A regional group of prosthetics clinics needs a myoelectric below-elbow prosthesis: a forearm that takes the limb and a left hand that obeys its muscles. Wearers cook, shop and do manual work. Their other hand is often busy, so they must change between at least four grips without it. Turning the wrist and taking the hand off may use the other hand. The forearm is fitted to each wearer; clinic technicians must be able to exchange one finger with its drive and leave the other fingers in place.

The pattern wearer's limb is 68 mm across at the muscles and 71 mm across the elbow's condyles, and ends 95 mm short of the wrist.

The maker is a small precision workshop. It can make moulds only for a few small pieces, and one fitter assembles each arm.

| Need | Target or limit |
|---|---|
| Volume | 200 a year |
| Mass, complete | 1,150 g at most |
| Open hand, without thumb | 205 x 95 mm at most |
| Forearm depth, over everything on it | 110 mm at most |
| Supply | 7.4 V nominal |
| Use between charges | 16 hours with 500 grips |
| Charging | 8 hours at most, from an IEC 60601-1 adapter |
| Closing the fingers | 1.5 s at most |
| Object lifted under power | 1 kg |
| Press at the thumb's tip | 15 N at least |
| Bag in the closed hand, arm hanging, no current | 15 kg |
| Load on a fingertip's pad; sideways on a fingertip | 32 N; 44 N |
| Load on the thumb's pad | 40 N |
| Push along the hand | 500 N |
| Wrist turn | 270° at least, in steps of 20° at most |
| Taking the hand off | no tools, never by accident |
| Freeing a held object with a flat battery | 60 N at most at the thumb's tip |
| Surroundings | sweat, dust, splashes, light rain |

**Design reasoning**

**What the loads do to a finger**

1. **The open fingertip sizes the finger drive.** The pad's middle lies 83 mm from the knuckle and 43.5 mm from the middle joint, which turns 1.3 times as fast as the knuckle there. So 32 N asks 32 x (83 + 1.3 x 43.5) = 4.5 N m of the drive. The bag asks less: 38 N a finger x 39 mm = 1.5 N m.

2. **The drives go into the palm.** A 10 mm gearmotor is 40 mm long. With a worm and two joints, a first segment that held it would grow from 40 to about 70 mm, and the hand to 214 mm on the same palm. Four equal drives side by side, 18.5 to 19 mm apart at the knuckles, keep it at 185 mm.

**Holding a bag without current**

3. **A self-locking screw closes each finger.** A drive that runs backward would draw current for as long as the bag hangs, and the brief allows none. A 4 mm screw of 0.7 mm lead needs neither current nor brake. Its nut pulls a crank pin 8 mm from the knuckle; the lever is 6.1 to 6.2 mm at the ends of travel and 8 mm midway. The fingertip load puts 4.5 N m / 6.2 mm = 720 N on the screw, or 102 MPa in its 3 mm neck. A collar between a thrust bearing and a bronze washer keeps that force off the gearmotor.

4. **The motor suits both speed and grip.** 4.3 mN m x 20 x 0.8, through a screw of 27% efficiency, gives 167 N. That is 1.0 N m at the open knuckle and 7 N at the pad, more midway. 16,000 / 20 rpm x 0.7 mm moves the nut 9.3 mm/s, so its 10.3 mm stroke takes about 1.2 s with drag.

5. **A blow folds the finger.** The drive link has a 10.6 mm slot, longer than the stroke. A return spring keeps the nut's pin at its end, so a knock on the finger's back doesn't load the screw. A crossed link bends the middle joint without a second motor.

**A thumb that holds, yet gives way**

6. **Two motors move the thumb.** A thumb set by the other hand fails the brief. One worm drive swings it across the palm, an equal one bends it. 3.9 mN m x 64 x 0.7 x 25 x 0.3 = 1.3 N m, or 17 N at the tip, 76 mm out.

7. **Each worm wheel slips at 3.5 N m.** 40 N at the tip asks 3.0 N m, which leaves 0.5 N m for the spread of the tolerance rings. With a flat battery, 3.5 N m / 76 mm = 46 N bends it back and frees the object.

**A wrist meant never to drop the hand**

8. **A bayonet with a catch.** A screwed wrist could unwind under load. Here three unevenly spaced lugs pass their gates half a turn from home. Detents alone would let a hard twist reach the gates, so a sprung bolt stops the hand 10° short of them either way, until its slider is drawn back 2.6 mm. That leaves 340°. Three balls in 24 seats give 15° steps and hold about 1.1 N m; 1 kg held 50 mm off the axis turns with 0.5 N m.

**Battery and signals inside a sleeve**

9. **The battery is split.** Two 11 mm cells stacked under the housing would make the forearm about 112 mm deep. One there and one on a bridge inside the shell keep it at 101 mm. A day takes 16 h x 50 mA + 500 x 0.8 mAh = 1,200 of 1,800 usable mAh. Six drives peak at 4 x 1 + 2 x 0.9 = 5.8 A, within the pack's 6 A.

10. **Eight electrodes ring the limb.** Two give little more than open and close, and grips would need a mode switch. Eight at 45° read a muscle pattern. Two ears spring over the condyles, and a strap keeps them shut.

11. **Few conductors cross the wrist.** Signals are digitised in the forearm, so a four-pole coaxial plug on the axis carries supply and data and lets the wrist turn. The thumb's ribbon lies in an open slot of the swivel, close to both pins.

**Making 200 a year**

- Chassis, knuckle blocks, worm frames, swivel and thumb back: milled 7075, with related bores and faces cut in shared set-ups.
- Shell, socket, covers and fingertips: sintered nylon. Shell and socket change with each wearer; none needs a mould.
- Wrist hub: turned 420 stainless, hardened where the balls run, journal ground.
- Screws: 303 stainless in bronze nuts. Worms: case-hardened and polished, on bronze wheels.
- Drive links: milled bronze. Coupling links: laser-cut nickel silver with reamed eyes.
- Moulds: only for the thumb boot and the palm, finger and thumb pads.
- Bought: gearmotors, thrust bearings, wrist bush, plungers, tolerance rings, electrodes, cells, plugs, pins and screws.

**Assembly and service**

1. Screw wrist hub, thumb-swing drive and palm cover to the chassis.
2. Build the thumb on its swivel, pin it in, draw the boot over it and glue it.
3. Build four finger modules on the bench; slide each into its track from the front and fix it with two screws.
4. Fit the hand board, plug in six drives and close the back cover.
5. Glue the inner cell onto its bridge. Build the wrist ring; glue and screw it into the shell, then fit the catch's slider.
6. Fit electrodes and signal board to the socket. Plug the leads in at the elbow, screw the socket home, then fit strap, outer cell and housing, with the charge socket plugged and silicone on the housing's rim and under its screws' heads.
7. Push the hand in half a turn from home and turn it home.

To exchange a finger, take off the back cover and free the board (four screws each), unplug the drive, and remove the module's two screws.

**Check against the brief**

| Target | Verdict |
|---|---|
| Volume | Only rubber pieces need moulds; the machine and fitting hours for 200 arms are still to be worked out |
| Mass | About 1,000 g, an estimate; to be weighed |
| Hand | Met: 185 x 83 mm |
| Forearm depth | Met: 101 mm |
| Limb | Met: 68 mm bore, 71 mm at the condyles, end 92.5 mm from the wrist; comfort to be tested |
| Supply and day's use | Met by calculation: 7.4 V, 1,200 of 1,800 mAh |
| Charging | Met by calculation: about 5 h at 0.5 A, medical adapter |
| Closing | 1.2 s calculated; to be tested |
| Four grips without the other hand | Drives allow it; muscle recognition to be tested |
| 1 kg lift | 2 x 0.5 x 17 N = 17 N against 10 N at friction 0.5; to be tested with the thumb's press |
| Thumb press | 17 N calculated; the boot's drag is to be tested |
| 15 kg bag | Screws lock; the socket's hold on the limb is to be tested |
| 32 N on a pad | 102 MPa in the screw, 85 MPa in the coupling link's eyes; whole finger to be tested |
| 44 N sideways | 44 N x 92 mm over 7.2 mm between bushes: 62 MPa; block screws and track to be tested |
| 40 N on the thumb | 3.0 N m, below the nominal slip of 3.5; that slip stays between 3.1 and 4.5 N m (41 and 59 N at the tip) on every ring, and the small wheel teeth, are to be tested |
| 500 N push | 80 MPa in the chassis; 125 N a brim screw, 20 MPa in the shell; the finger blocks' screws are to be tested |
| Wrist turn and removal | Met: 340°, 15° steps, no tools. Never by accident: the catch bars the gates, but the twist that its 2.5 mm nose and the stop pin bear must be worked out |
| Freeing an object | 46 N calculated; slip to be tested |
| Finger exchange | Met |
| Splashes and rain | Missed, as are sweat and dust: of the moving joints only the thumb's are sealed; finger joints, wrist, catch and the seam between the hand's covers are open, and so is the forearm's seam at the elbow |

The finger joints are open because seals would drag on small motors. A rubber plug closes the charge socket; its stem is only 3 mm long, so that it doesn't open the contact that cuts the drives. Silicone seals the battery housing's rim, its screws and the flanges in its panel, and is cut and renewed when the battery is changed. Before release the hand must get a thin bought glove as far as the thumb's boot, and the wrist, its catch and the forearm's seam at the elbow must get seals. These seals have to be worked out: the wrist must still click in 15° steps, the slider draw back 2.6 mm and the ears spring 4.4 mm. The model still lacks the glove and these three seals. The glove's drag has to be tested against the 1.5 s for closing and against the return springs, which must still open the fingers. The return spring has little fatigue margin, an estimated 1.2, because it must fit round the link; its life at 500 grips a day has to be worked out and tested before release. In an empty fist the index pad dents the boot by about 1 mm. That stays open, since the boot is the thumb's seal and its wall is only 0.9 mm: the finger must stop sooner in a fist, or the boot's shape must change.

design.py (build123d, millimetres) builds the pieces and their assembly, and ends with product, the parts list, where each made piece names the folder of its shop programs. Its other words: bodies: what moves as one, the first standing still; joins: how the copies of a body hold; joints: a tree, each at 0 in the pose drawn; stops: copies that meet at the end of a range; loops: pins that close a linkage; couples: gears, screws, belts and cables; followers: pushed along until they touch; springs: their two ends; cables: drawn only; order: each copy with the way it comes from, and how far; show: about six seconds of the product at work; stands: false if it is held, hung or bolted down; mounted: what a wall, door or bench holds; slings: cloth or cord fast to two bodies; carries: the load of its use; yearly: how many are made in a year; spec: the ratings, loads, sizes and flows of such a product; drives: what moves each axis; tools: tool points with their payload. Part 1 of 3:

FILE: design.py
"""Below-elbow myoelectric prosthesis: a forearm socket with eight electrodes, a passive quick-release wrist, and a left hand with six motors."""

import cmath
import functools
import math
from bisect import bisect
from itertools import accumulate

from build123d import *


# ---- Frames: X runs from the wrist to the fingers, Z toward the thumb; palm and battery housing look along -Y
WRIST_HEIGHT = 43.4
ARM_ROLL, WRIST_TURN = 15, 15

# ---- Forearm
# x, radius, reach toward the housing, fullness of that side; shell and socket are drawn anew for each wearer
SHELL_ROWS = [(-196, 44.5, 44.5, 2), (-150, 42.2, 42.2, 2), (-125, 41, 41, 2.3), (-100, 40, 40.7, 2.6), (-72, 38, 40.7, 2.8), (-58, 36, 40, 3), (-41, 32, 34, 2.5), (-20, 26.5, 26.8, 2.1), (-10, 25, 25, 2), (-1.5, 24.5, 24.5, 2)]
SHELL_WALL, HOLLOW_END, PLINTH_SOLID = 2.4, -26, 18
BRIM = [(-162, 90), (-170, 60), (-180, 40), (-190, 10), (-187, -25), (-177, -60), (-173, -90)]  # x and angle of the edge at the elbow, the same on both sides
BRIM_PROUD = 3  # the socket's rim stands so far beyond the shell
SEAT_X, SEAT_LONG, SEAT_R, SEAT_TAPER, SEAT_GAP = -149, 12, 39.9, 0.03, 0.2  # the cone on which socket and shell meet
SOCKET_R, SOCKET_END, SOCKET_WALL, SOCKET_RIBS = 36.5, -90, 2.5, (-108, 5)  # the ribs' end and width
SOCKET_RIM = [(-171, 37.6), (-197, 38.2)]  # x and inside radius where the rigid brim opens toward the elbow
# x, inside radius and wall of the two ears: their root, room for the elbow's condyles, the grip above them, the lead-in
SOCKET_EARS = [(-143, 34, 3.3), (-171, 35.6, 2.2), (-187, 30.6, 2.4), (-197, 33.4, 2.2)]
EAR_STEM, EAR_PADDLE, EAR_NECK_X, EAR_WINDOW_X, EAR_SLIT, EAR_KEYHOLE, EAR_EDGE = 20, 32, -166, -178, 1.5, 4, 0.8
# hook-and-loop tape: its place, width and thickness, its eyes' radius and angle from each ear's middle, and how far it bows behind the arm
STRAP_X, STRAP_WIDE, STRAP_THICK, STRAP_EYE_R, STRAP_EYE_ANGLE, STRAP_EYE, STRAP_BOW = -186, 12, 1.2, 33, 25, (6, 5), 28
BRIM_SCREW_X, BRIM_SCREW_R, BRIM_SCREW_ANGLES, BRIM_PAD_D = -155, 42.2, (45, 135, 225, 315), 9
ELECTRODE_X, ELECTRODE_ANGLES = -128, [22.5 + 45 * k for k in range(8)]
ELECTRODE_BODY, ELECTRODE_FLANGE, ELECTRODE_SEAT = (18, 9.5, 1.5), (21, 12, 2), 35.5
VIBRATOR_SIZE, VIBRATOR_AT, VIBRATOR_RIM = (10, 3), (2, -10.5), (1.2, 1.2)  # y and z, where no lead ends behind the signal board
SIGNAL_BOARD_X, SIGNAL_BOARD_D, SIGNAL_SCREW_R, SIGNAL_SCREW_ANGLES = -84, 66, 14, (90, 210, 330)
ELECTRODE_SOCKET_R, SIGNAL_SOCKETS = 28, {"wrist": (4.5, 1.3), "switch": (-10, -13.6), "charger": (-9, 7.2), "vibrator": (0, -27)}  # y, z
BOARD_THICK = 1.2
HOUSING_X, HOUSING_SIZE, HOUSING_WALL, HOUSING_CORNER, PLINTH_Y = -101, (82, 39, 13.5), 1.8, 5, -41.5
SKIRT_OUT, SKIRT_HIGH = 1, 6.5
PLINTH_ROWS = [(0, 1.6), (0.3, 2.6), (1, 3.3), (2.2, 3.8), (3.6, 4.6), (5.2, 5.8), (7.5, 7.6), (11, 9.4), (16, 10)]  # how far under the housing, and how far outside it
PANEL_X, BUTTON_Z, JACK_Z, PANEL_WIDE, PANEL_DEEP = -72, 4.5, -10, 12.5, 1.5
BATTERY_X, BATTERY_SIZE, FOAM_SIZE, HATCH = -108.9, (53, 34.5, 11), (46, 30, 2), ((-85, -66), (-13.8, 11))
BATTERY_WALL, BATTERY_PLAY, BED_SUNK, BATTERY_LEADS_Z, CELL_LINK_Z = 1.4, 0.5, 0.8, (0.2, -1.3, -2.8), (-4.3, -5.8)
INNER_CELL_AT, INNER_BED, INNER_RIM = (-49.5, -2.5), 2, (1.5, 4)  # x and y of the second cell, the thickness of its bed, and width and height of the rim
HOUSING_SCREW_Y, HOUSING_SCREW_Z, HOUSING_SCREW_X, LUG_HIGH = -44.5, 11.5, -68.5, 6

# ---- Wrist
WRIST_D, FLANGE_THICK = 49, 1.5
RING_D, RING_SEAT, RING_TAIL_D, RING_LONG, GLUE_GAP = 43, 24, 36, 27, 0.1
WRIST_SCREW_X, WRIST_SCREW_ANGLES = -8, (70, 190, 310)
WRIST_BUSH, GATE_WALL, CHAMBER_D = (20, 23, 15), (-20, -15.5), 22  # ISO 3547 bush: bore, outside, length
# the lugs are unevenly spaced, so they find their gates at one angle only
NECK_D, BAYONET_ANGLES, BAYONET_WIDE, BAYONET_R, BAYONET_ROOT, GATE_PLAY = 14, (0, 100, 225), 5, 9.8, (1.6, 29), 0.2
HUB_D, HUB_GAP, HUB_FACE, HUB_END, HUB_PILOT_D, HUB_ROOT = 43, 0.15, 3.4, -23.5, 12, 0.5
HUB_SCREWS = [(y, z) for y in (-5, 5) for z in (-13.2, 13.2)]
DETENT_R, DETENT_STEPS, DETENT_SEAT_D, DETENT_ANGLES = 18.5, 24, 2, (45, 165, 285)
PLUNGER_D, PLUNGER_LONG, PLUNGER_SUNK, DETENT_BALL_D = 4, 11, 0.1, 3
STOP_R, STOP_GROOVE, STOP_PIN_X, WRIST_RELEASE = 14.2, (3, 3), -2.2, 180  # the stop pin's groove runs all round; the lugs find their gates half a turn from home
# the catch stands in that groove on the side away from the housing: its bore and nose hole, its tip, shoulder and tail, and how far it draws back
CATCH_BORE, CATCH_NOSE_HOLE, CATCH_PLAY, CATCH_X, CATCH_STROKE = 4, 2.6, 0.1, (-0.1, -5, -16), 2.6
SLIDER_X, SLIDER_STEM_D, SLIDER_SLOT, SLIDER_HEAD, SLIDER_R = -10.5, 3.7, 4, (8, 2), 23.2  # its head lies at this radius
CATCH_SPRING_D, CATCH_WIRE = 3.6, 0.4
PLUG_CAP_THICK, CAP_PILOT, CAP_SCREW_R, CAP_SCREW_ANGLES = 2, (19, 1.5), 15, (60, 180, 300)
COAX_D, COAX_LONG, COAX_PIN_D, COAX_LIP, PANEL_THREAD, PANEL_NUT = 10, 18, 6, (7, 1), 8, (10, 2.5)

# ---- Palm
# x, little-finger edge, thumb edge, palm side, back, fullness of palm side and back
PALM_ROWS = [(0.4, -24.3, 24.3, 24.3, 24.3, 2, 2), (4, -27.5, 25, 24.3, 24.2, 2.2, 2.1), (10, -34.5, 27.5, 24.3, 23.8, 2.6, 2.5), (18, -39.5, 31.5, 24.2, 23, 3, 2.9), (30, -42.5, 35.5, 24, 22, 3.2, 3.3), (45, -42.5, 37.5, 23, 21, 3.3, 3.8),
             (62, -41, 38, 20, 19.8, 3.6, 4.4), (78, -40, 38, 15.5, 17.5, 4, 5.5), (94, -38, 37.5, 11, 14.5, 4, 6)]
PALM_WALL, COVER_SEAM_Y, BALL_BLEND = 1.6, -5, 8
PAD_CORNERS, PAD_PROUD, PAD_SUNK = [(32, -29, 2), (42, -15, 10), (61.5, -6, 8), (62, 13, 2), (76, 13, 3), (76, -14, 8), (69, -33, 5), (45, -36.5, 2), (41, -30.5, 3)], 0.8, 0.6
PAD_GROOVES, GROOVE_SIZE = [((38, -26), (45, -16.5)), ((43.5, -28), (54, -13)), ((47.5, -33), (72, 1))], (1.6, 0.5)
PALM_SCREWS_SHORT, PALM_SCREWS_LONG = [(7.4, -8), (36, -35)], [(63, -19), (64, 18)]
BOSS_D, BOSS_HOLE_D, WELL_D, SCREW_GRIP = 6.4, 2.5, 4.4, 4
CHASSIS_Y, TRACK_DEEP, FOOT_LONG, FOOT_WIDE, CHASSIS_FRONT, LINK_NOTCH = (-8, -3), 1, 8, 37, -10.6, (12.5, 3.4)
LEAD_SLOT = 4  # the wrist's lead is laid into the foot through it
CHASSIS_RADIAL, CHASSIS_ULNAR = [(21.5, 26.8, 4), (55.5, 26.8, 4), (61.7, 34.4, 2)], [(52, -34.5, 8), (42, -38.5, 5), (30, -38.5, 5), (18, -22, 6)]
CHASSIS_WINDOWS = [((14, 21), (-10, 15), 3), ((26, 39), (-31, -21), 3), ((51, 63), (4.5, 14), 3), ((51, 63), (-13, -3), 3)]  # x, z, corner
HAND_BOARD = [(22, -26.5, 2), (56, -26.5, 1), (58, -18, 1), (75, -18, 2), (75, 18, 2), (64, 18, 1), (62, 21.5, 1), (22, 21.5, 1)]  # x, z
HAND_BOARD_Y, BOARD_POSTS = 12, [(37, 17.8), (34, -16.7)]
# x and z of each socket's mouth on the hand board, and the way it looks
HAND_SOCKETS = {"index": (46.5, 21.5, 90), "middle": (22, 6, 180), "ring": (22, -18.4, 180), "little": (47, -26.5, 270), "opposition": (35, -26.5, 270), "flexion": (22, 16, 180), "wrist": (22, -6.2, 180)}

# ---- Fingers. A finger's own frame: the knuckle at the origin, X along the open finger, Y toward the palm side
KNUCKLE_Y = 4.5
# x and z of the knuckle, fan, flexion as drawn, length of the outer segment
FINGERS = {"index": (90.5, 28, 3, 71, 52), "middle": (92.5, 9.5, 0, 69, 52), "ring": (92, -9, -2, 65, 44), "little": (83, -28, -2, 71, 40)}
FIRST_LONG, KNUCKLE_RANGE, MIDDLE_OPEN = 40, (-5, 75), 14.5  # stretched right back, the finger takes a push along its length
PIVOT_D, LINK_PIN_D, SMALL_PIN_D, BUSH_D, BUSH_LONG, RUNNING = 3, 2.5, 2, 4.5, 3, 0.04
CRANK, ANCHOR, HORN = (8, 55), (6, -38), (5.1, 41)  # radius and angle of the pins on first segment, block and joint cap
DRIVE_LINK_LONG, OVERLOAD_SLOT, NUT_PIN_Y, LINK_THICK, LINK_SLOT = 15, 10.6, 6.3, 2.5, 2.7  # the slot is longer than the nut's stroke
# the return spring lies round the coupling link: its two seat pins, and the link's shoulder, from the anchor pin and to each side
SPRING_D, SPRING_WIRE, SPRING_PIN, SPRING_PIN_LONG, SPRING_SHOULDER = 7, 0.6, (9.5, -2.8), 5, (26, 3.6)
SPRING_RELIEF = (14.5, 4.4, 0.4)  # end, width and depth of the room for it in the first segment's web
COVER_X, COVER_Y, FIRST_PAD_X, FIRST_PAD_SIZE, FIRST_PAD_SUNK = (8, 12.5, 31.5), (5.7, 7.9), 21, (15, 11, 1.5), 0.4  # the first segment's gripping face
TONGUE_WIDE, FIRST_WIDE, FINGER_WIDE, FIRST_BACK, WEB_THICK, WEB_SPAN, WEB_CHAMFER = 10.2, 14, 16.4, -7.6, 1.3, (9.8, 35), 1.4
CAP_R, CAP_RIBS, TANG_Y, TANG_END, TANG_SCREW_X = 7.5, (-3.3, -1.1, 1.1, 3.3), (-4.6, 1.6), 24, 16
TIP_PAD_LONG, TIP_PAD_Y, TIP_PAD_SLOPE, TIP_PAD_WRAP = 17, 5, 0.6, 5  # over its last millimetres the pad wraps the finger's end
FIRST_ROWS = [(-10, -8.9, 7), (8, -9.2, 6), (20, -9.6, 5.2), (36, -8.9, 6)]  # x, back, fullness
# from the tip back: x, y, half thickness, half width, fullness
TIP_ROWS = [(-20, 0, 7.3, 7.6, 2.8), (-12, 1, 7.1, 7.5, 2.6), (-6, 2.1, 6.4, 7.1, 2.4), (-2.5, 2.7, 4.9, 5.6, 2.3), (-0.6, 3, 2.7, 3.2, 2.1), (0, 3, 0.9, 1.1, 2)]
BLOCK_WIDE, BLOCK_Y, BLOCK_FRONT, BLOCK_REAR, TONGUE_TOP = 14, (-6.5, 8.5), -10, -45, 3.4  # the drive link passes over the tongue
TONGUE_FRONT, NOSE_ROUND, NOSE_BEVEL, SLOT_START, WINDOW_FLOOR, SCREW_WAY_D = 7.5, 3, 5.7, -2, 1, 5.4
CHANNEL_X, CHANNEL_WIDE, CHANNEL_FLOOR, NUT_X, NUT_EAR_X = (-23.3, -3.7), 6.4, -3.4, (-2.8, 6), 2.5
SCREW_BEARING, REAR_WASHER = (5, 10, 4, 1.2), (4, 9.9, 1)  # thrust bearing F5-10M: bore, outside, height, each washer
BEARING_X, WINDOW_X, MOTOR_X = -28.5, (-37.3, -33.1), -31.9
LEAD_D, LEAD, LEAD_LONG, LEAD_COLLAR, LEAD_BORE_DEEP = 4, 0.7, 24, (8, 1.2), 3.9
EAR_Z, EAR_SEAT, EAR_TOP, CLAMP_SCREW_OFF, CLAMP_THREAD, CLAMP_SLIT = 9, -4, 7, 6.9, 5, 0.8
BLOCK_SCREWS, BLOCK_SCREW_SEAT, BLOCK_TOP_SCREWS = [(-13.5, -5.1), (-13.5, 5.1)], -4.3, [(-22, -5.1), (-22, 5.1)]  # x, z
MOTOR_D, MOTOR_CAN, ENCODER_LONG, FINGER_HEAD, THUMB_HEAD = 10, 24, 3.5, 12.5, 14.5
SHAFT_D, SHAFT_LONG, SHAFT_FLAT, CIRCLIP_GROOVE, CIRCLIP_THICK = 3, 5.5, 0.5, (10.4, 1.1), 1  # DIN 472

# ---- Thumb. A worm frame's own frame: X along the worm toward the motor, Y toward the wheel
THUMB_X, THUMB_Z, SWIVEL_LONG, SWIVEL_OFFSET = 31, 19.5, 22.8, 4.5
OPPOSED, RAISED, OPPOSITION_RANGE, FLEXION_RANGE = 6, 48, (-2, 92), (-2, 62)  # from stop to stop
MODULE, WHEEL_TEETH, WORM_PITCH_D, WORM_CENTRES, BACKLASH = 0.7, 25, 8.2, 12.9, 0.03
WORM_LONG, WORM_JOURNAL, WORM_BORE_DEEP, GUIDE_X = 10.9, (5, 8), 4.7, (5.5, 8.3)  # the journals' diameter and end
WHEEL_RIM_R, HOB_PITCH_R, THROAT_WIDE = 9.6, 4.3, 3.4  # the rim beside the throat; the hob is a little larger than the worm
WHEEL_Z, WHEEL_HUB_D, TOLERANCE_RING = (-2, 2.6, 4.8), 13.6, (10, 11, 6)  # faces of teeth and hub; the tolerance ring's bore, outside and width
SWIVEL_WIDE, PLATE_R, ARM_WIDE, BRIDGE_X, BRIDGE_THICK, STOP_LUG, RIBBON_SLOT = 10, 6.5, 11, (-6.5, 10), 3, (5, 2), (-3.6, 1, 4.4)
FRAME_BASE, FRAME_TOP, FRAME_X, FRAME_CLAMP, FRAME_GAP, FRAME_WIDE, FRAME_SUNK = -6.8, 5.8, (-9.5, 10.5), (12.7, 19.5), 10.2, 16.2, 1.6
FRAME_SCREWS, FRAME_EAR, MESH_WINDOW = [(x, z) for x in (-4.2, 7) for z in (-6.2, 6.2)], (9, 4), ((-7, 7), (-2.7, 3.3), 3)
FRAME_NOSE_R, FRAME_EAR_FOOT, FRAME_RELIEF_Y, FRAME_THREAD, FRAME_BEVEL = 5, 4.8, -2, 4.7, 1.5
# x, y, lean, half thickness, half width, fullness
THUMB_ROWS = [(-8.5, 0.6, 0, 11, 10.6, 3.4), (5, 0.6, 0, 11, 10.6, 3.4), (12, 0.6, 0, 11, 10.6, 2.8), (22, 0.6, 0, 11, 10.6, 2.8), (35, 0.6, 0, 9.8, 9.8, 2.5), (46, 0.9, 6, 9.2, 9.4, 2.4), (52.5, 2.4, 18, 8.7, 9.2, 2.4), (59.5, 5.9, 29, 8.5, 9, 2.4), (65.5, 9.6, 32, 8.1, 8.6, 2.4),
              (70.5, 11.8, 32, 6.9, 7.5, 2.3), (74, 12.8, 32, 4.8, 5.6, 2.2), (75.7, 13.1, 32, 2.4, 3.2, 2.1), (76.1, 13.2, 32, 0.9, 1.3, 2)]
THUMB_SEAM = [(-17, -0.5), (50, -0.5, 15), (83, 15.2)]
ROOT_BEVEL, ROOT_SCREW_SEAT, BELLY_X, PEG_AT, PEG_SIZE = ((-9.5, -6), (5, 1)), -8.7, 13, (29, 7.9), (2, 2.5)
TROUGH_R, TROUGH_END, POCKET_CORNER, SEAM_GROOVE = 5.5, 49.3, 1.6, (0.5, 0.4)
THUMB_PAD = [(47, 14), (58, 5.6, 4), (83, 17.5), (73, 30)]
NAIL_CORNERS, NAIL_PROUD, THUMB_SCREW_X = [(63, 19.6), (74, -3), (93, -3), (93, 19.6)], 0.4, 60
# the boot's foot and its grooves, from the palm up: x, y, z, tilt toward the palm side, half length, half width
BOOT_RINGS = [(31, -18, 14.5, 57, 26, 24), (28.5, -19.5, 21, 48, 24, 21.3), (27.5, -21.5, 27, 39, 23.3, 19.8), (26.5, -23.8, 33.5, 29, 22.5, 18.3), (26.5, -25.8, 40.5, 20, 21, 16.8), (28, -27.3, 47.5, 10, 19.3, 15.5)]
# the hood, over the last groove: x, y, z, lean, half length, half width, fullness, rise at the back
HOOD_ROWS = [(1.9, 0, 7.5, 8.5, 18.6, 15.1, 2.4, 5), (6, 0.1, 11.9, 19, 15.6, 13.8, 2.7, 2.8)]
# how far each groove's root lies inside its oval: on the open sides, toward the wrist, and at the back of the hand; and how far it rises there, so that the ribs stay apart
BOOT_FOLDS = [(0.2, 0.2, 1.8, 2.2), (0.7, 3.5, 3.8, 4.5), (0.7, 3.5, 3.8, 5.8), (0.7, 3.5, 3.8, 6.1), (0.6, 1.2, 2.2, 6.4)]
BOOT_WALL, HOOD_WALL, RIB_HIGH, FOLD_R, FOLD_OPEN = 0.9, 1.2, 2.3, 0.7, 0.08  # a fold's root radius, and the share of the pitch by which its flanks open
HOOD_EDGE, MOUTH_X, MOUTH_LEAN, MOUTH_LIP, MOUTH_STRETCH = (1.6, 2.4, 0.9), 17.5, -13, (0.4, 1.2), 0.6  # the hood's lower edge: its radius, height and overhang
NECK_IN, BEAD_IN, COLLAR_IN, NECK_HIGH, BEAD_HIGH, MOUTH_GROOVE = 3.4, 2.6, 4.6, 1.5, 1, (-1.5, 2, 0.6)  # the round groove's place behind the mouth, radius and depth

HELIX = math.degrees(math.asin(MODULE / WORM_PITCH_D))
WORM_LEAD = round(math.pi * MODULE / math.cos(math.radians(HELIX)), 2)
FINGER_MOTOR_LONG, THUMB_MOTOR_LONG = (head + MOTOR_CAN + ENCODER_LONG for head in (FINGER_HEAD, THUMB_HEAD))
THUMB_MOTOR_X = GUIDE_X[1] + CIRCLIP_THICK
FRAME_CLAMP_X = sum(FRAME_CLAMP) / 2
BLOCK_CLAMP_X = (BLOCK_REAR + WINDOW_X[0]) / 2
HOUSING_FACE = PLINTH_Y - HOUSING_SIZE[2]
BALL_X = HUB_GAP - math.sqrt(DETENT_BALL_D**2 - DETENT_SEAT_D**2) / 2
DETENT_LIFT = round(BALL_X - HUB_GAP + DETENT_BALL_D / 2, 2) + 0.02
TAP_DRILL = {2: 1.6, 3: 2.5}
PITCH = {2: 0.4, 3: 0.5}
SINK_D = {2: 4.5, 3: 6.8}
CLEARANCE = {2: 2.2, 3: 3.4}
M2_THREAD, M3_THREAD = 5, 6
TIGHT = 0.02  # a pin's hole is so much under size
PRINT_GAP = 0.2  # at each side of a printed pocket

ARM = Pos(0, 0, WRIST_HEIGHT) * Rot(-ARM_ROLL, 0, 0)
HAND = ARM * Rot(-WRIST_TURN, 0, 0)
# in the hand's frame
MODULES = {name: Pos(x, KNUCKLE_Y, z) * Rot(0, -fan, 0) * Rot(180, 0, 0) for name, (x, z, fan, _, _) in FINGERS.items()}
OPPOSITION_FRAME = Plane((THUMB_X, CHASSIS_Y[0] + FRAME_SUNK + FRAME_BASE, THUMB_Z), x_dir=(0, 0, -1), z_dir=(-1, 0, 0)).location
SWIVEL = Pos((OPPOSITION_FRAME * Pos(0, WORM_CENTRES)).position) * Rot(OPPOSED, 0, 0)
THUMB = SWIVEL * Pos(SWIVEL_OFFSET, 0, SWIVEL_LONG) * Rot(-90, 0, -RAISED) * Pos(0, -WORM_CENTRES)
MOUTH = Pos(MOUTH_X) * Rot(0, 0, MOUTH_LEAN)  # in the thumb's frame
PANEL = Plane((0, HOUSING_FACE + PANEL_DEEP, 0), x_dir=(1, 0, 0), z_dir=(0, -1, 0)).location


# ---- Geometry that several pieces share
def polar(r, angle):
    return cmath.rect(r, math.radians(angle))


def xy(point):
    return point.real, point.imag


def spot(place, *point):
    return (place * Pos(*point)).position


def facing(at, way):
    """A place at a point, with Z along a direction."""
    return Plane(at, z_dir=way).location


def radial(x, r, angle):
    """A place at radius r round the X axis, with Z outward and X along the axis."""
    return Rot(angle - 90, 0, 0) * Pos(x, 0, r)


def ring_of(x, r, angles):
    return [(x, *xy(polar(r, angle))) for angle in angles]


def belt(*wheels):
    """The face inside a belt that runs anticlockwise round wheels (x, y, r); it passes inside a wheel whose r is negative."""
    wheels = [(complex(x, y), r) for x, y, r in wheels]
    ahead = wheels[1:] + wheels[:1]
    normals = [cmath.rect(1, cmath.phase(b - a) - math.acos((ra - rb) / abs(b - a))) for (a, ra), (b, rb) in zip(wheels, ahead)]
    edges = []
    for (a, ra), (b, rb), before, after in zip(wheels, ahead, normals[-1:] + normals, normals):
        if ra:
            turn = math.copysign((cmath.phase(after / before) * math.copysign(1, ra)) % math.tau, ra)
            edges.append(Edge.make_three_point_arc(*(xy(a + ra * n) for n in (before, before * cmath.rect(1, turn / 2), after))))
        edges.append(Edge.make_line(xy(a + ra * after), xy(b + rb * after)))
    return Face(Wire(edges))


def outline(*corners):
    """The face inside corners (x, y) or (x, y, radius)."""
    points = [complex(*c[:2]) for c in corners]
    if sum((a.conjugate() * b).imag for a, b in zip(points, points[1:] + points)) < 0:
        return outline(*corners[::-1])
    wheels = []
    for before, here, after, corner in zip(points[-1:] + points, points, points[1:] + points, corners):
        turn = cmath.phase((after - here) / (here - before))
        r = math.copysign(corner[2], turn) if len(corner) > 2 else 0
        wheels.append((*xy(here + cmath.rect(r / math.cos(turn / 2), cmath.phase(here - before) + turn / 2 + math.pi / 2)), r))
    return belt(*wheels)


def prism(face, start, end, plane=Plane.XY):
    return Solid.extrude(plane.offset(start) * face, plane.z_dir * (end - start))


def cuboid(x, y, z):
    return Solid.make_box(x[1] - x[0], y[1] - y[0], z[1] - z[0], Plane((x[0], y[0], z[0])))


def centred(size):
    return -size / 2, size / 2


def rod(place, d, start, end):
    return Solid.make_cylinder(d / 2, end - start, Plane(place).offset(start))


def turned(*corners):
    """A solid round the Z axis from its half section: corners (radius, z)."""
    return Solid.revolve(Plane.XZ * outline(*corners), 360, Axis.Z)


def sleeve(inside, outside, start, end):
    return turned((inside / 2, start), (outside / 2, start), (outside / 2, end), (inside / 2, end))


def drilled(place, d, depth, point=True):
    """A hole from a place down its Z axis, with the drill's point."""
    return place * turned((0, 0), (d / 2, 0), (d / 2, -depth), (0, -depth - 0.18 * d * point))


def tapped(place, m, depth):
    """A blind thread, with the tap drill's hole two pitches beyond it."""
    r, deep = TAP_DRILL[m] / 2, depth + 2 * PITCH[m]
    return place * turned((0, 0), (m / 2, 0), (m / 2, -depth), (r, -depth), (r, -deep), (0, -deep - 0.36 * r))


def countersunk(place, m, depth):
    """The seat and clearance hole of an ISO 10642 screw."""
    r, top = CLEARANCE[m] / 2, SINK_D[m] / 2
    return place * turned((0, 2), (top, 2), (top, 0), (r, r - top), (r, -depth), (0, -depth))


def cut(*tools):
    add(list(tools), mode=Mode.SUBTRACT)


def oval(a, b, n=2.0):
    """A closed outline, a to each side along X and b along Y. n: 2 is an ellipse, 6 nearly square. b and n may be (above, below)."""
    edges = []
    for side, high, power in zip((1, -1), *(v if isinstance(v, tuple) else (v, v) for v in (b, n))):
        turns = [k * math.pi / 400 for k in range(401)]
        fine = [Vector(a * math.copysign(abs(math.cos(t)) ** (2 / power), math.cos(t)), high * round(math.sin(t), 9) ** (2 / power)) * side for t in turns]
        run = [0, *accumulate((q - p).length for p, q in zip(fine, fine[1:]))]
        spots = [(bisect(run, s := run[-1] * k / 12) - 1, s) for k in range(1, 12)]
        points = [fine[0], *(fine[i] + (fine[i + 1] - fine[i]) * ((s - run[i]) / (run[i + 1] - run[i])) for i, s in spots), fine[-1]]
        edges.append(Edge.make_spline(points, [Vector(0, way * side * run[-1] / 12) for way in (1, -1)], parameters=list(range(13)), scale=False))
    return Wire(edges)


def even(rows, count):
    """Rows at even steps, on curves that pass through the given ones and never overshoot them."""
    steps = [math.dist(a, b) for a, b in zip(rows, rows[1:])]
    rates = [[(v - u) / h for u, v in zip(a, b)] for a, b, h in zip(rows, rows[1:], steps)]
    slopes = [rates[0], *([2 * p * q / (p + q) if p * q > 0 else 0 for p, q in zip(a, b)] for a, b in zip(rates, rates[1:])), rates[-1]]
    out = []
    for i in range(count):
        s, k = i * sum(steps) / (count - 1), 0
        while k < len(steps) - 1 and s > steps[k]:
            s, k = s - steps[k], k + 1
        t, h = s / steps[k], steps[k]
        out.append([(1 + 2 * t) * (1 - t) ** 2 * a + t * (1 - t) ** 2 * h * p + t * t * (3 - 2 * t) * b + t * t * (t - 1) * h * q for a, b, p, q in zip(rows[k], rows[k + 1], slopes[k], slopes[k + 1])])
    return out


def across(x, y=0.0, z=0.0, lean=0.0):
    """A section's place across X: its X along Z, its Y along -Y."""
    return Pos(x, y, z) * Rot(0, 0, lean) * Plane(origin=(0, 0, 0), x_dir=(0, 0, 1), z_dir=(1, 0, 0)).location


def stack(lofts):
    """One solid from lofts that follow each other, each a list of outlines."""
    sides = [face for wires in lofts for face in Solid.make_loft(wires).faces() if face.geom_type != GeomType.PLANE]
    return Solid(Shell([*sides, Face(lofts[0][0]), Face(lofts[-1][-1])])).fix()


ALONG_X, FLIP = Rot(0, 90, 0), Rot(0, 180, 0)


# ---- The skin
@functools.cache
def forearm_body():
    return Solid.make_loft([across(x) * oval(r, (reach, r), (n, 2)) for x, r, reach, n in even(SHELL_ROWS, 30)])


@functools.cache
def forearm_hollow(wall=SHELL_WALL):
    inside = Solid.make_loft([across(x) * oval(r - wall, (reach - wall, r - wall), (n, 2)) for x, r, reach, n in even(SHELL_ROWS, 30)])
    return inside & cuboid((SEAT_X - 1, HOLLOW_END), centred(100), centred(100))


@functools.cache
def palm_body(wall=0.0):
    rows, wires = even(PALM_ROWS, 20), []
    for k, (x, low, high, front, back, n_front, n_back) in enumerate(rows):
        before, after = rows[max(k - 1, 0)], rows[min(k + 1, len(rows) - 1)]
        low_wall, high_wall = (wall * math.hypot(1, (after[i] - before[i]) / (after[0] - before[0])) for i in (1, 2))
        low, high, x = low + low_wall, high - high_wall, x + wall / 4 * ((k == len(rows) - 1) - (k == 0))
        mid = 2.5 * min(max(x, 0) / 40, 1)
        wires.append(across(x, mid, (low + high) / 2) * oval((high - low) / 2, (front + mid - wall, back - mid - wall), (n_front, n_back)))
    return Solid.make_loft(wires)


def mouth_ring(out, x=0.0):
    """In the thumb's frame: its outline in a plane that leans like the boot's mouth, and lies x beyond it."""
    (_, y, _, thick, wide, n), lean = THUMB_ROWS[2], math.radians(MOUTH_LEAN)
    return MOUTH * Pos(x, (y - x * math.sin(lean)) / math.cos(lean)) * Rot(0, 90, 90) * oval(thick / math.cos(lean) + out, wide + out, n)


def boot_place(x, y, z, tilt, *_):
    return Pos(x, y, z) * Rot(tilt, 0, 0)


def boot_ring(row, inset=0.0, up=0.0):
    return boot_place(*row) * Pos(0, 0, up) * oval(row[4] - inset, row[5] - inset)


BOOT_TURNS = [k * math.tau / 24 for k in range(24)]


def closed_curve(points):
    return Wire(Edge.make_spline(list(points), periodic=True, parameters=list(range(len(points) + 1))))


def boot_spot(row, turn, rise=0.0):
    """A point of one of the boot's ovals, with the ways out and up."""
    plane, back = Plane(boot_place(*row)), max(math.sin(turn), 0) ** 2
    out = plane.x_dir * row[5] * math.cos(turn) + plane.y_dir * row[4] * math.sin(turn)
    return plane.from_local_coords((row[4] * math.cos(turn), row[5] * math.sin(turn), rise * back)), out.normalized(), plane.z_dir


def boot_section(turn, wall):
    """The bellows' section at one place round it, as runs of points: its foot, the flat band, then round roots and ribs with straight flanks between them."""
    wrist, back, (edge_r, edge_up, edge_out) = max(-math.cos(turn), 0) ** 2, max(math.sin(turn), 0) ** 2, HOOD_EDGE
    grooves = [boot_spot(row, turn, fold[3]) for row, fold in zip(BOOT_RINGS[1:], BOOT_FOLDS)]
    foot, out, up = boot_spot(BOOT_RINGS[0], turn)
    band = [foot - out * wall]
    wheels = [(foot + up * NECK_HIGH - out * (BOOT_WALL + 0.1), BOOT_WALL - wall, out, up)]  # centre, radius, and the ways out and up
    for (at, out, up), (least, toward_wrist, at_back, _), above in zip(grooves, BOOT_FOLDS, [*grooves[1:], None]):
        wheels.append((at - out * (least + (toward_wrist - least) * wrist + (at_back - least) * back - FOLD_R), -FOLD_R - wall, out, up))
        if above:
            out, up = (out + above[1]).normalized(), (up + above[2]).normalized()
            r = (above[0] - at).dot(up) * (0.5 - FOLD_OPEN / 2) - FOLD_R
            wheels.append(((at + above[0]) / 2 + out * (RIB_HIGH - r), r - wall, out, up))
        else:
            wheels.append((at + up * edge_up + out * (edge_out - edge_r), edge_r - wall, out, up))
    normals = []
    for (a, ra, out_a, up_a), (b, rb, out_b, up_b) in zip(wheels, wheels[1:]):
        span = complex((b - a).dot((out_a + out_b).normalized()), (b - a).dot((up_a + up_b).normalized()))
        normals.append(cmath.phase(span) - math.acos((ra - rb) / abs(span)))
    on = lambda at, r, out, up, angle: at + (out * math.cos(angle) + up * math.sin(angle)) * r
    runs = [[*band, on(*wheels[0], normals[0])]]
    for wheel, start, end in zip(wheels[1:], normals, [*normals[1:], 0]):
        arc = [on(*wheel, start + (end - start) * k / 4) for k in range(5)]
        runs += [[runs[-1][-1], arc[0]], arc]
    return runs


@functools.cache
def boot_body(wall=0.0):
    """A flat band, four ribs, and the hood that leans toward the fingers. The open, round folds between the ribs spread as the thumb opposes and bends."""
    lofts = [[closed_curve(ring) for ring in zip(*runs)] for runs in zip(*(boot_section(turn, wall) for turn in BOOT_TURNS))]
    grip, hood = (MOUTH_LIP[0], HOOD_WALL) if wall else (MOUTH_LIP[1], 0)
    rings = [(boot_place(*BOOT_RINGS[-1]) * Pos(dx, dy, up) * Rot(0, lean, 0) * oval(a - hood, b - hood, n), rise) for dx, dy, up, lean, a, b, n, rise in HOOD_ROWS] + [(THUMB * mouth_ring(grip), 0)]
    shoulder = [closed_curve([ring.position_at(turn / math.tau) + (0, 0, rise * max(math.sin(turn), 0) ** 2) for turn in BOOT_TURNS]) for ring, rise in rings]
    return stack([*lofts, [lofts[-1][-1], *shoulder]])


@functools.cache
def thumb_body(proud=0.0):
    return Solid.make_loft([across(x, y, 0, 4 * lean) * oval(wide + proud, thick + proud, n) for x, y, lean, thick, wide, n in even([(x, y, lean / 4, *rest) for x, y, lean, *rest in THUMB_ROWS], 32)])


@functools.cache
def outer_body(long):
    rows = [(0, -0.1, 7.7, 7.7, 3.4), (12, -0.2, 7.6, 7.7, 3.1), *((long + x, *rest) for x, *rest in TIP_ROWS)]
    return Solid.make_loft([across(x, y) * oval(wide, thick, n) for x, y, thick, wide, n in even(rows, 26)])


@functools.cache
def first_body():
    return Solid.make_loft([across(x, 2) * oval(FINGER_WIDE / 2, (2 - back, 14), (n, 12)) for x, back, n in even(FIRST_ROWS, 8)])


# ---- Forearm
def housing_outline(out=0.0):
    (x0, x1), (z0, z1), r = centred(HOUSING_SIZE[0] + 2 * out), centred(HOUSING_SIZE[1] + 2 * out), HOUSING_CORNER + out
    return Pos(HOUSING_X) * outline((x0, z0, r), (x1, z0, r), (x1, z1, r), (x0, z1, r))


def beyond_brim(back=0.0):
    """What lies beyond the brim at the elbow; the edge stands square to the wall all round."""
    line = [(x - back, angle) for x, angle in BRIM] + [(x - back, 180 - angle) for x, angle in BRIM[-2:0:-1]]
    turns = [*((90 - angle) % 360 for _, angle in line), 360]
    rims = [Edge.make_spline([Vector(end or x, *xy(polar(r, angle))) for x, angle in line], periodic=True, parameters=turns) for r, end in ((25, None), (80, None), (80, -220), (25, -220))]
    return Solid(Shell([Face.make_surface_from_curves(a, b) for a, b in zip(rims, rims[1:] + rims)])).fix()


def seat_radius(x):
    return SEAT_R + (SEAT_X - x) * SEAT_TAPER


WRIST_SCREWS = [radial(WRIST_SCREW_X, WRIST_D / 2 + 0.2, angle) for angle in WRIST_SCREW_ANGLES]
BRIM_SCREWS = [radial(BRIM_SCREW_X, BRIM_SCREW_R, angle) for angle in BRIM_SCREW_ANGLES]
BRIM_INSERTS = [radial(BRIM_SCREW_X, seat_radius(BRIM_SCREW_X) - SEAT_GAP, angle) for angle in BRIM_SCREW_ANGLES]
BAY_X = [BATTERY_X + end for end in centred(BATTERY_SIZE[0] + 2 * BATTERY_PLAY)]
ELECTRODES = [radial(ELECTRODE_X, ELECTRODE_SEAT, angle) for angle in ELECTRODE_ANGLES]
HOUSING_SCREWS = [*(facing((HOUSING_X - HOUSING_SIZE[0] / 2 - SKIRT_OUT, HOUSING_SCREW_Y, z), (-1, 0, 0)) for z in (-HOUSING_SCREW_Z, HOUSING_SCREW_Z)),
                  facing((HOUSING_SCREW_X, HOUSING_SCREW_Y, -HOUSING_SIZE[1] / 2 - SKIRT_OUT), (0, 0, -1))]
LUG_FACE = -(SKIRT_OUT + HOUSING_WALL + 0.1)
SIGNAL_BOARD = Plane((SIGNAL_BOARD_X, 0, 0), x_dir=(0, 1, 0), z_dir=(1, 0, 0)).location
SIGNAL_HOLES = [xy(polar(SIGNAL_SCREW_R, angle)) for angle in SIGNAL_SCREW_ANGLES]
INNER_CELL = Plane((*INNER_CELL_AT, 0), x_dir=(0, -1, 0), z_dir=(-1, 0, 0)).location
VIBRATOR = Pos(SOCKET_END, *VIBRATOR_AT) * ALONG_X
STRAP_EYES = [radial(STRAP_X, STRAP_EYE_R, angle) for angle in (-STRAP_EYE_ANGLE, 180 + STRAP_EYE_ANGLE)]


def seat_cone(gap=0.0):
    return Solid.revolve(outline((SEAT_X, 0), (SEAT_X, SEAT_R - gap), (-220, seat_radius(-220) - gap), (-220, 0)), 360, Axis.X)


def make_forearm_shell():
    bay = [size + 2 * BATTERY_PLAY for size in BATTERY_SIZE[:2]]
    with BuildPart() as shell:
        add(forearm_body())
        # the plinth of the battery housing has a round shoulder, is blended into the shell, and is hollowed on both sides of the cell's bed
        loft([Plane.XZ.offset(-PLINTH_Y - down) * housing_outline(out) for down, out in even(PLINTH_ROWS, 16)])
        cut(prism(housing_outline(SKIRT_OUT + PRINT_GAP), -PLINTH_Y, 5 - PLINTH_Y, Plane.XZ))
        for z in ((-30, -PLINTH_SOLID / 2), (PLINTH_SOLID / 2, 30)):
            cut(prism((housing_outline(-HOUSING_WALL) & rounded_box((-150, -50), z, 0)).face(), 25, 1 - PLINTH_Y, Plane.XZ) - forearm_hollow(0.2))
        # lugs for the housing's screws
        for x, z in (((-150, BAY_X[0]), (-15, 15)), ((HOUSING_SCREW_X - 3, HOUSING_SCREW_X + 3), (-20, HATCH[1][0] - 0.4))):
            add(prism((housing_outline(-HOUSING_WALL - 0.1) & rounded_box(x, z, 0)).face(), 35, LUG_HIGH - PLINTH_Y, Plane.XZ))
        cut(cuboid(BAY_X, (PLINTH_Y - 1, PLINTH_Y + BED_SUNK), centred(bay[1])))
        for tool in (forearm_hollow(), seat_cone(), beyond_brim(), rod(ALONG_X, RING_D + 2 * GLUE_GAP, HOLLOW_END - 1, 0), prism(rounded_box(*HATCH, 2), 25, 1 - PLINTH_Y, Plane.XZ)):
            cut(tool)
        # a bridge across the hollow beds the second cell, inside a rim; the wrist's lead passes beside it
        add(INNER_CELL * cuboid(centred(100), centred(bay[1] + 2 * INNER_RIM[0]), (-FOAM_SIZE[2] - INNER_BED, INNER_RIM[1])) & forearm_hollow(SHELL_WALL / 2))
        cut(INNER_CELL * cuboid(*map(centred, bay), (-FOAM_SIZE[2], INNER_RIM[1])))
        cut(*(countersunk(place, 3, 5) for place in WRIST_SCREWS))
        cut(slider_way(SLIDER_SLOT + 0.8, RING_D / 2, SLIDER_R), slider_way(SLIDER_HEAD[0] + 1.2, SLIDER_R - 0.3, 30))
        cut(*(place * turned((0, 2), (3.1, 2), (3.1, 0), (CLEARANCE[3] / 2, 0), (CLEARANCE[3] / 2, -4), (0, -4)) for place in BRIM_SCREWS))
        cut(*(drilled(place * Pos(0, 0, LUG_FACE), 3, 2.7, False) for place in HOUSING_SCREWS))  # a wall stays between the screws and the cell
    return shell.part


def across_arm(*half):
    """An outline in X and Z, the same above and below the axis, drawn through both sides of the socket."""
    return prism(outline(*half, *((x, -z, *r) for x, z, *r in half[::-1])), -50, 50, Plane.XZ)


def make_inner_socket():
    """It hangs on the elbow. Two slit, tapered ears spring 4.4 mm over the condyles, with about 10 N each, and close above them; the strap keeps them shut."""
    flare, band, wall = ELECTRODE_X - ELECTRODE_FLANGE[0] / 2 - 2, SEAT_X - SEAT_LONG, SOCKET_WALL
    (root, *_), (tip, *_), stem, paddle = SOCKET_EARS[0], SOCKET_EARS[-1], EAR_STEM / 2, EAR_PADDLE / 2
    inside, outside = ([(x, r + side * thick, corner) for (x, r, thick), corner in zip(SOCKET_EARS, (0, 10, 8, 0))] for side in (0, 1))
    mouth = (SEAT_X - 3, SOCKET_R - wall, 30)
    with BuildPart() as ears:
        revolve(Plane.XZ * outline(*outside, *inside[:0:-1], mouth, inside[0]), Axis.X)
        add(across_arm((root, stem), (EAR_NECK_X, stem, 10), (EAR_NECK_X + stem - paddle - 2, paddle, 6), (tip + 0.5, paddle, 4)), mode=Mode.INTERSECT)
        fillet(ears.edges(Select.NEW).filter_by_position(Axis.X, tip, root - 0.1), EAR_EDGE)
    with BuildPart() as socket:
        revolve(Plane.XZ * outline((tip, 0), (SOCKET_END, 0), (SOCKET_END, SOCKET_R, 20), (flare, SOCKET_R, 5), (SEAT_X, SEAT_R - SEAT_GAP), (band, seat_radius(band) - SEAT_GAP), *((x, r + wall) for x, r in SOCKET_RIM)), Axis.X)
        # pads bridge the gap to the shell where the screws pull, and four ribs carry the bending to its middle
        add([rod(place, BRIM_PAD_D, -4, 0) & seat_cone() for place in BRIM_SCREWS])
        add([Rot(90 * k, 0, 0) * cuboid((SEAT_X + 1, SOCKET_RIBS[0]), (SOCKET_R - 1, SEAT_R), centred(SOCKET_RIBS[1])) & forearm_hollow(SHELL_WALL + SEAT_GAP) for k in range(4)])
        add([rod(SIGNAL_BOARD * Pos(*at), 5.5, SOCKET_END - SIGNAL_BOARD_X - 2, 0) for at in SIGNAL_HOLES])
        # a rim places the vibrator, and lets its leads out
        add(VIBRATOR * (sleeve(VIBRATOR_SIZE[0] + 2 * PRINT_GAP, VIBRATOR_SIZE[0] + 2 * (PRINT_GAP + VIBRATOR_RIM[0]), -1, VIBRATOR_RIM[1]) - cuboid((0, 10), centred(3), (-1, 2))))
        revolve(Plane.XZ * outline((tip, 0), (SOCKET_END - wall, 0), (SOCKET_END - wall, SOCKET_R - wall, 20 - wall), mouth, (*SOCKET_RIM[0], 20), SOCKET_RIM[1]), Axis.X, mode=Mode.SUBTRACT)
        cut(beyond_brim(BRIM_PROUD))
        # each ear stands free in a window of the brim, and its slits end in round holes
        cut(across_arm((root, stem + EAR_SLIT), (EAR_NECK_X + 1, stem + EAR_SLIT, 10), (EAR_WINDOW_X, stem + EAR_SLIT + EAR_NECK_X + 1 - EAR_WINDOW_X, 8), (EAR_WINDOW_X, 45), (tip, 45)))
        add(ears.part)
        cut(*(rod(facing((root, 0, side * (stem + EAR_SLIT / 2)), (0, 1, 0)), EAR_KEYHOLE, -50, 50) for side in (1, -1)))
        cut(*(place * prism(rounded_box(centred(STRAP_WIDE + 1), sorted((side * (STRAP_EYE[0] / 2 - 0.6), side * (STRAP_EYE[0] / 2 + 2))), 1), -6, 6) for place, side in zip(STRAP_EYES, (-1, 1))))
        with Locations(ELECTRODES):
            Box(ELECTRODE_FLANGE[0] + 0.6, ELECTRODE_FLANGE[1] + 0.6, 3, align=(Align.CENTER, Align.CENTER, Align.MIN), mode=Mode.SUBTRACT)
            Box(ELECTRODE_BODY[0] + 0.4, ELECTRODE_BODY[1] + 0.4, 10, mode=Mode.SUBTRACT)  # the gap is sealed with silicone
        cut(*(rod(place, 4, -4.4, 1) for place in BRIM_INSERTS))
        cut(*(drilled(SIGNAL_BOARD * Pos(*at), 1.7, 6.5, False) for at in SIGNAL_HOLES))
    return socket.part


def make_battery_housing():
    (_, wide, high), base, bay = HOUSING_SIZE, Plane.XZ.offset(-PLINTH_Y), BAY_X[1]
    panel = Plane(PANEL * Pos(PANEL_X, (BUTTON_Z + JACK_Z) / 2))
    with BuildPart() as housing:
        add(prism(housing_outline(), 0, high, base))
        fillet(housing.edges().group_by(Axis.Y)[0], 2.4)
        add(prism(housing_outline(SKIRT_OUT), 0, SKIRT_HIGH, base))
        fillet(housing.faces().filter_by(Axis.Y).sort_by(Axis.Y)[1].outer_wire().edges(), 0.8)
        cut(prism(housing_outline(-HOUSING_WALL), -1, high - HOUSING_WALL, base) - cuboid((bay, 0), (-60, HOUSING_FACE + 2 * PANEL_DEEP), centred(wide)))
        # a wall keeps the cell from the panel's nuts, with room for a socket spanner of 15 round each; the leads pass over it
        add(cuboid((bay, bay + BATTERY_WALL), (HOUSING_FACE + HOUSING_WALL, PLINTH_Y - 5.5), centred(wide - HOUSING_WALL)))
        with BuildSketch(panel):
            SlotCenterToCenter(BUTTON_Z - JACK_Z, PANEL_WIDE, rotation=90)
        extrude(amount=PANEL_DEEP, mode=Mode.SUBTRACT)
        cut(*(rod(PANEL * Pos(PANEL_X, z), PANEL_THREAD + 0.3, -3, 1) for z in (BUTTON_Z, JACK_Z)))
        cut(*(countersunk(place, 2, 3.5) for place in HOUSING_SCREWS))
    return housing.part


def make_battery_pad():
    with BuildPart() as pad:
        with BuildSketch():
            RectangleRounded(*FOAM_SIZE[:2], 3)
        extrude(amount=FOAM_SIZE[2])
    return pad.part


def make_signal_board():
    with BuildPart() as board:
        with BuildSketch():
            Circle(SIGNAL_BOARD_D / 2)
            with Locations(SIGNAL_HOLES):
                Circle(1.2, mode=Mode.SUBTRACT)
        extrude(amount=BOARD_THICK)
    return board.part


# ---- Wrist. Turned pieces lie along X; their half sections are corners (x, radius)
RING_OUTSIDE = [(-RING_LONG, RING_TAIL_D / 2 - 0.3), (0.3 - RING_LONG, RING_TAIL_D / 2), (-RING_SEAT, RING_TAIL_D / 2), (-RING_SEAT, RING_D / 2 - 0.6), (0.6 - RING_SEAT, RING_D / 2),
                (-FLANGE_THICK, RING_D / 2), (-FLANGE_THICK, WRIST_D / 2), (0, WRIST_D / 2)]
GATE_D, JOURNAL_D = NECK_D + 2 * GATE_PLAY, WRIST_BUSH[0] - RUNNING
RING_CHAMBER = [(-RING_LONG, CHAMBER_D / 2 + 0.3), (0.3 - RING_LONG, CHAMBER_D / 2), (GATE_WALL[0], CHAMBER_D / 2), (GATE_WALL[0], GATE_D / 2), (GATE_WALL[1], GATE_D / 2)]
RING_BUSH_SEAT = [(0, WRIST_BUSH[1] / 2 + 0.3), (-0.5, WRIST_BUSH[1] / 2), (GATE_WALL[1], WRIST_BUSH[1] / 2)]
RING_SCREW_HOLES = [radial(WRIST_SCREW_X, RING_D / 2, angle) for angle in WRIST_SCREW_ANGLES]
RING_CAP_HOLES, PLUG_CAP_HOLES = ([facing(at, (-1, 0, 0)) for at in ring_of(x, CAP_SCREW_R, CAP_SCREW_ANGLES)] for x in (-RING_LONG, -PLUG_CAP_THICK))
STOP_SHORT = round(2 * math.degrees(math.asin((LINK_PIN_D + CATCH_NOSE_HOLE - CATCH_PLAY) / 4 / STOP_R)), 1)  # pin and catch meet so many degrees before the gates, either way round
WRIST_RANGE, STOP_PIN_AT = (STOP_SHORT - WRIST_RELEASE, WRIST_RELEASE - STOP_SHORT), xy(polar(STOP_R, WRIST_RELEASE + WRIST_TURN))
CATCH, CATCH_R = Pos(0, STOP_R), (CATCH_BORE - CATCH_PLAY) / 2

CATCH_OUTSIDE = [(CATCH_X[0], (CATCH_NOSE_HOLE - CATCH_PLAY) / 2 - 0.2), (CATCH_X[0] - 0.2, (CATCH_NOSE_HOLE - CATCH_PLAY) / 2), (CATCH_X[1], (CATCH_NOSE_HOLE - CATCH_PLAY) / 2),
                 (CATCH_X[1], CATCH_R - 0.2), (CATCH_X[1] - 0.2, CATCH_R), (CATCH_X[2], CATCH_R)]
SLIDER_FOOT, SLIDER_TOP = STOP_R + CATCH_R, SLIDER_R + SLIDER_HEAD[1]
SLIDER_OUTSIDE = [(SLIDER_FOOT, SLIDER_STEM_D / 2), (SLIDER_R, SLIDER_STEM_D / 2), (SLIDER_R, SLIDER_HEAD[0] / 2), (SLIDER_TOP, SLIDER_HEAD[0] / 2)]
SLIDER_TRAVEL = (SLIDER_X - CATCH_STROKE + (SLIDER_SLOT - SLIDER_STEM_D) / 2, SLIDER_X)  # the slot's rear end stops the stem
CATCH_SPRING_LONG = RING_LONG + CATCH_X[2]
PLUNGER_DEEP, STOP_HOLE_D, JOURNAL_END = PLUNGER_LONG + PLUNGER_SUNK, LINK_PIN_D + 0.05, GATE_WALL[1] + 0.5
HUB_NECK = [(GATE_WALL[0], BAYONET_R), (GATE_WALL[0], NECK_D / 2), (JOURNAL_END, NECK_D / 2), (JOURNAL_END, BAYONET_R)]
HUB_SHAFT = [(HUB_END, BAYONET_R - 0.3), (HUB_END + 0.3, BAYONET_R), (JOURNAL_END, BAYONET_R), (JOURNAL_END + 1, JOURNAL_D / 2), (HUB_GAP, JOURNAL_D / 2, HUB_ROOT), (HUB_GAP, HUB_D / 2), (HUB_FACE, HUB_D / 2)]
HUB_PILOT = [(HUB_FACE, HUB_PILOT_D / 2 - 0.02), (HUB_FACE + 1.7, HUB_PILOT_D / 2 - 0.02), (HUB_FACE + 2, HUB_PILOT_D / 2 - 0.32)]
COAX_X = HUB_END + COAX_LIP[1]
HUB_INSIDE = [(HUB_FACE + 2, COAX_D / 2 + 0.2), (HUB_FACE + 1.8, COAX_D / 2), (COAX_X, COAX_D / 2), (COAX_X, COAX_LIP[0] / 2), (HUB_END, COAX_LIP[0] / 2)]
HUB_SCREW_PLACES = [facing((HUB_GAP + 0.1, y, z), (-1, 0, 0)) for y, z in HUB_SCREWS]
DETENT_SEATS = ring_of(HUB_FACE, DETENT_R, [k * 360 / DETENT_STEPS for k in range(DETENT_STEPS)])
PLUG_CAP_OUTSIDE = [(CAP_PILOT[1], CHAMBER_D / 2 - 0.35), (CAP_PILOT[1] - 0.3, CHAMBER_D / 2 - 0.05), (0, CHAMBER_D / 2 - 0.05), (0, RING_TAIL_D / 2), (-PLUG_CAP_THICK, RING_TAIL_D / 2)]
PLUG_CAP_INSIDE = [(CAP_PILOT[1], CAP_PILOT[0] / 2), (0, CAP_PILOT[0] / 2), (0, PANEL_THREAD / 2 + 0.1), (-PLUG_CAP_THICK, PANEL_THREAD / 2 + 0.1)]


def bayonet(play=0.0):
    """The hub's neck with its three round lugs, seen along the axis; with play, the ring's gates."""
    r, aside = BAYONET_ROOT
    lug = lambda angle: (*xy(polar(BAYONET_R - BAYONET_WIDE / 2, angle)), BAYONET_WIDE / 2 + play)
    root = lambda angle: (*xy(polar(NECK_D / 2 + r + 0.05, angle)), play - r)
    return belt(*(wheel for angle in BAYONET_ANGLES for wheel in (root(angle - aside), lug(angle), root(angle + aside), (0, 0, NECK_D / 2 + play))))


def slider_way(wide, start, end):
    """A slot for the catch's slider, between two radii."""
    return radial(0, 0, 0) * prism(belt(*((x, 0, wide / 2) for x in SLIDER_TRAVEL)), start, end)


def make_wrist_ring():
    with BuildPart() as ring:
        revolve(outline(*RING_OUTSIDE, *RING_BUSH_SEAT, *RING_CHAMBER[::-1]), Axis.X)
        cut(prism(Rot(0, 0, WRIST_RELEASE - WRIST_TURN) * bayonet(GATE_PLAY), *GATE_WALL, Plane.YZ))
        with BuildSketch(Plane.YZ):  # the stop pin's groove
            Circle(STOP_R + STOP_GROOVE[0] / 2)
            Circle(STOP_R - STOP_GROOVE[0] / 2, mode=Mode.SUBTRACT)
        extrude(amount=-STOP_GROOVE[1], mode=Mode.SUBTRACT)
        cut(rod(CATCH * ALONG_X, CATCH_BORE, -RING_LONG, CATCH_X[1]), rod(CATCH * ALONG_X, CATCH_NOSE_HOLE, CATCH_X[1], 0))
        cut(slider_way(SLIDER_SLOT, STOP_R + CATCH_BORE / 4, RING_D / 2))
        cut(*(drilled(facing(at, (1, 0, 0)), PLUNGER_D + 0.05, PLUNGER_DEEP, False) for at in ring_of(0, DETENT_R, DETENT_ANGLES)))
        cut(*(tapped(place, 3, M3_THREAD) for place in RING_SCREW_HOLES), *(tapped(place, 2, M2_THREAD) for place in RING_CAP_HOLES))
    return ring.part


CATCH_SCREW_HOLE = facing((SLIDER_X, CATCH_R, 0), (0, 1, 0))


def make_catch_bolt():
    """Its nose is the wrist's stop in both directions. Only while it is drawn back can the hand be turned on to the gates; a hand that is put on presses it back, and it snaps up by itself."""
    with BuildPart() as bolt:
        revolve(outline((CATCH_X[0], 0), *CATCH_OUTSIDE, (CATCH_X[2], 0)), Axis.X)
        cut(rod(CATCH_SCREW_HOLE, 2, -CATCH_BORE, 0))
    return bolt.part


def make_catch_slider():
    """Its head lies sunk in the shell, where no sleeve or table's edge moves it."""
    with BuildPart() as slider:
        revolve(outline(*SLIDER_OUTSIDE, (SLIDER_TOP, SINK_D[2] / 2), (SLIDER_TOP - (SINK_D[2] - CLEARANCE[2]) / 2, CLEARANCE[2] / 2), (SLIDER_FOOT, CLEARANCE[2] / 2)), Axis.X)
    return slider.part


def spring_tube(d, wire, long):
    with BuildPart() as spring:
        with BuildSketch():
            Circle(d / 2)
            Circle(d / 2 - wire, mode=Mode.SUBTRACT)
        extrude(amount=long)
    return spring.part


def make_catch_spring():
    return spring_tube(CATCH_SPRING_D, CATCH_WIRE, CATCH_SPRING_LONG)


def make_wrist_hub():
    """The long journal takes the bending, the flange a push, and the lugs behind the ring's wall a pull."""
    with BuildPart() as hub:
        revolve(outline(*HUB_SHAFT, *HUB_PILOT, *HUB_INSIDE), Axis.X)
        revolve(outline(*HUB_NECK), Axis.X, mode=Mode.SUBTRACT)
        cut(rod(ALONG_X, CHAMBER_D, HUB_END, GATE_WALL[0]) - prism(bayonet(), HUB_END, GATE_WALL[0], Plane.YZ))
        cut(*(drilled(facing(at, (1, 0, 0)), DETENT_SEAT_D, 4) for at in DETENT_SEATS))
        cut(drilled(facing((HUB_FACE, *STOP_PIN_AT), (1, 0, 0)), STOP_HOLE_D, 4))
        cut(*(countersunk(place, 3, 4) for place in HUB_SCREW_PLACES))
    return hub.part


def make_plug_cap():
    with BuildPart() as cap:
        revolve(outline(*PLUG_CAP_OUTSIDE, *PLUG_CAP_INSIDE[::-1]), Axis.X)
        cut(*(drilled(place, CLEARANCE[2], PLUG_CAP_THICK) for place in PLUG_CAP_HOLES))
    return cap.part


# ---- Palm
PALMWARD, BACKWARD = (0, -1, 0), (0, 1, 0)
FOOT_X = (HUB_FACE, HUB_FACE + FOOT_LONG)
FOOT_HOLES = [(PALM_SCREWS_SHORT[0][0], side * PALM_SCREWS_SHORT[0][1]) for side in (1, -1)]
BLOCK_SCREW_PLACES = [facing(spot(module, x, BLOCK_SCREW_SEAT, z), BACKWARD) for module in MODULES.values() for x, z in BLOCK_SCREWS]
CHASSIS_TAPS = [*PALM_SCREWS_SHORT[1:], *PALM_SCREWS_LONG, *BOARD_POSTS, *((place.position.X, place.position.Z) for place in BLOCK_SCREW_PLACES)]
FRAME_SCREW_PLACES = [facing(spot(OPPOSITION_FRAME, x, FRAME_BASE + FRAME_SUNK + CHASSIS_Y[0] - CHASSIS_Y[1], z), BACKWARD) for x, z in FRAME_SCREWS]
block_top = lambda finger, k: spot(MODULES[finger], BLOCK_TOP_SCREWS[k][0], BLOCK_Y[0], BLOCK_TOP_SCREWS[k][1])
BOARD_SPACERS = [block_top("middle", 0), block_top("ring", 1)]
BOARD_HOLES = [*BOARD_POSTS, *((at.X, at.Z) for at in BOARD_SPACERS)]
HAND_BOARD_PLACE = Plane((0, HAND_BOARD_Y, 0), x_dir=(1, 0, 0), z_dir=BACKWARD).location
# where each cover's boss stands, the way it points, and its screw's length
PALM_BOSSES = [(facing((x, CHASSIS_Y[0], z), PALMWARD), long) for places, long in ((PALM_SCREWS_SHORT, 6), (PALM_SCREWS_LONG, 12)) for x, z in places]
BACK_BOSSES = [(facing(at, BACKWARD), 6) for at in (*((x, -CHASSIS_Y[0], z) for x, z in FOOT_HOLES), block_top("index", 1), block_top("little", 0))]


def chassis_outline():
    """In X and Z. Its front edge steps from knuckle to knuckle, with a notch for each drive link."""
    front, (deep, wide) = [], LINK_NOTCH
    for module in MODULES.values():
        for x, z, *r in ((0, -7.9), (0, -wide / 2), (-deep, -wide / 2, 1.6), (-deep, wide / 2, 1.6), (0, wide / 2), (0, 7.9)):
            at = spot(module, CHASSIS_FRONT + x, 0, z)
            front.append((at.X, at.Z, *r))
    return outline((FOOT_X[0], FOOT_WIDE / 2), (FOOT_X[1] + 2, FOOT_WIDE / 2, 4), *CHASSIS_RADIAL, *front, *CHASSIS_ULNAR, (FOOT_X[1] + 2, -FOOT_WIDE / 2, 4), (FOOT_X[0], -FOOT_WIDE / 2))


def rounded_box(x, y, r):
    return outline((x[0], y[0], r), (x[1], y[0], r), (x[1], y[1], r), (x[0], y[1], r))
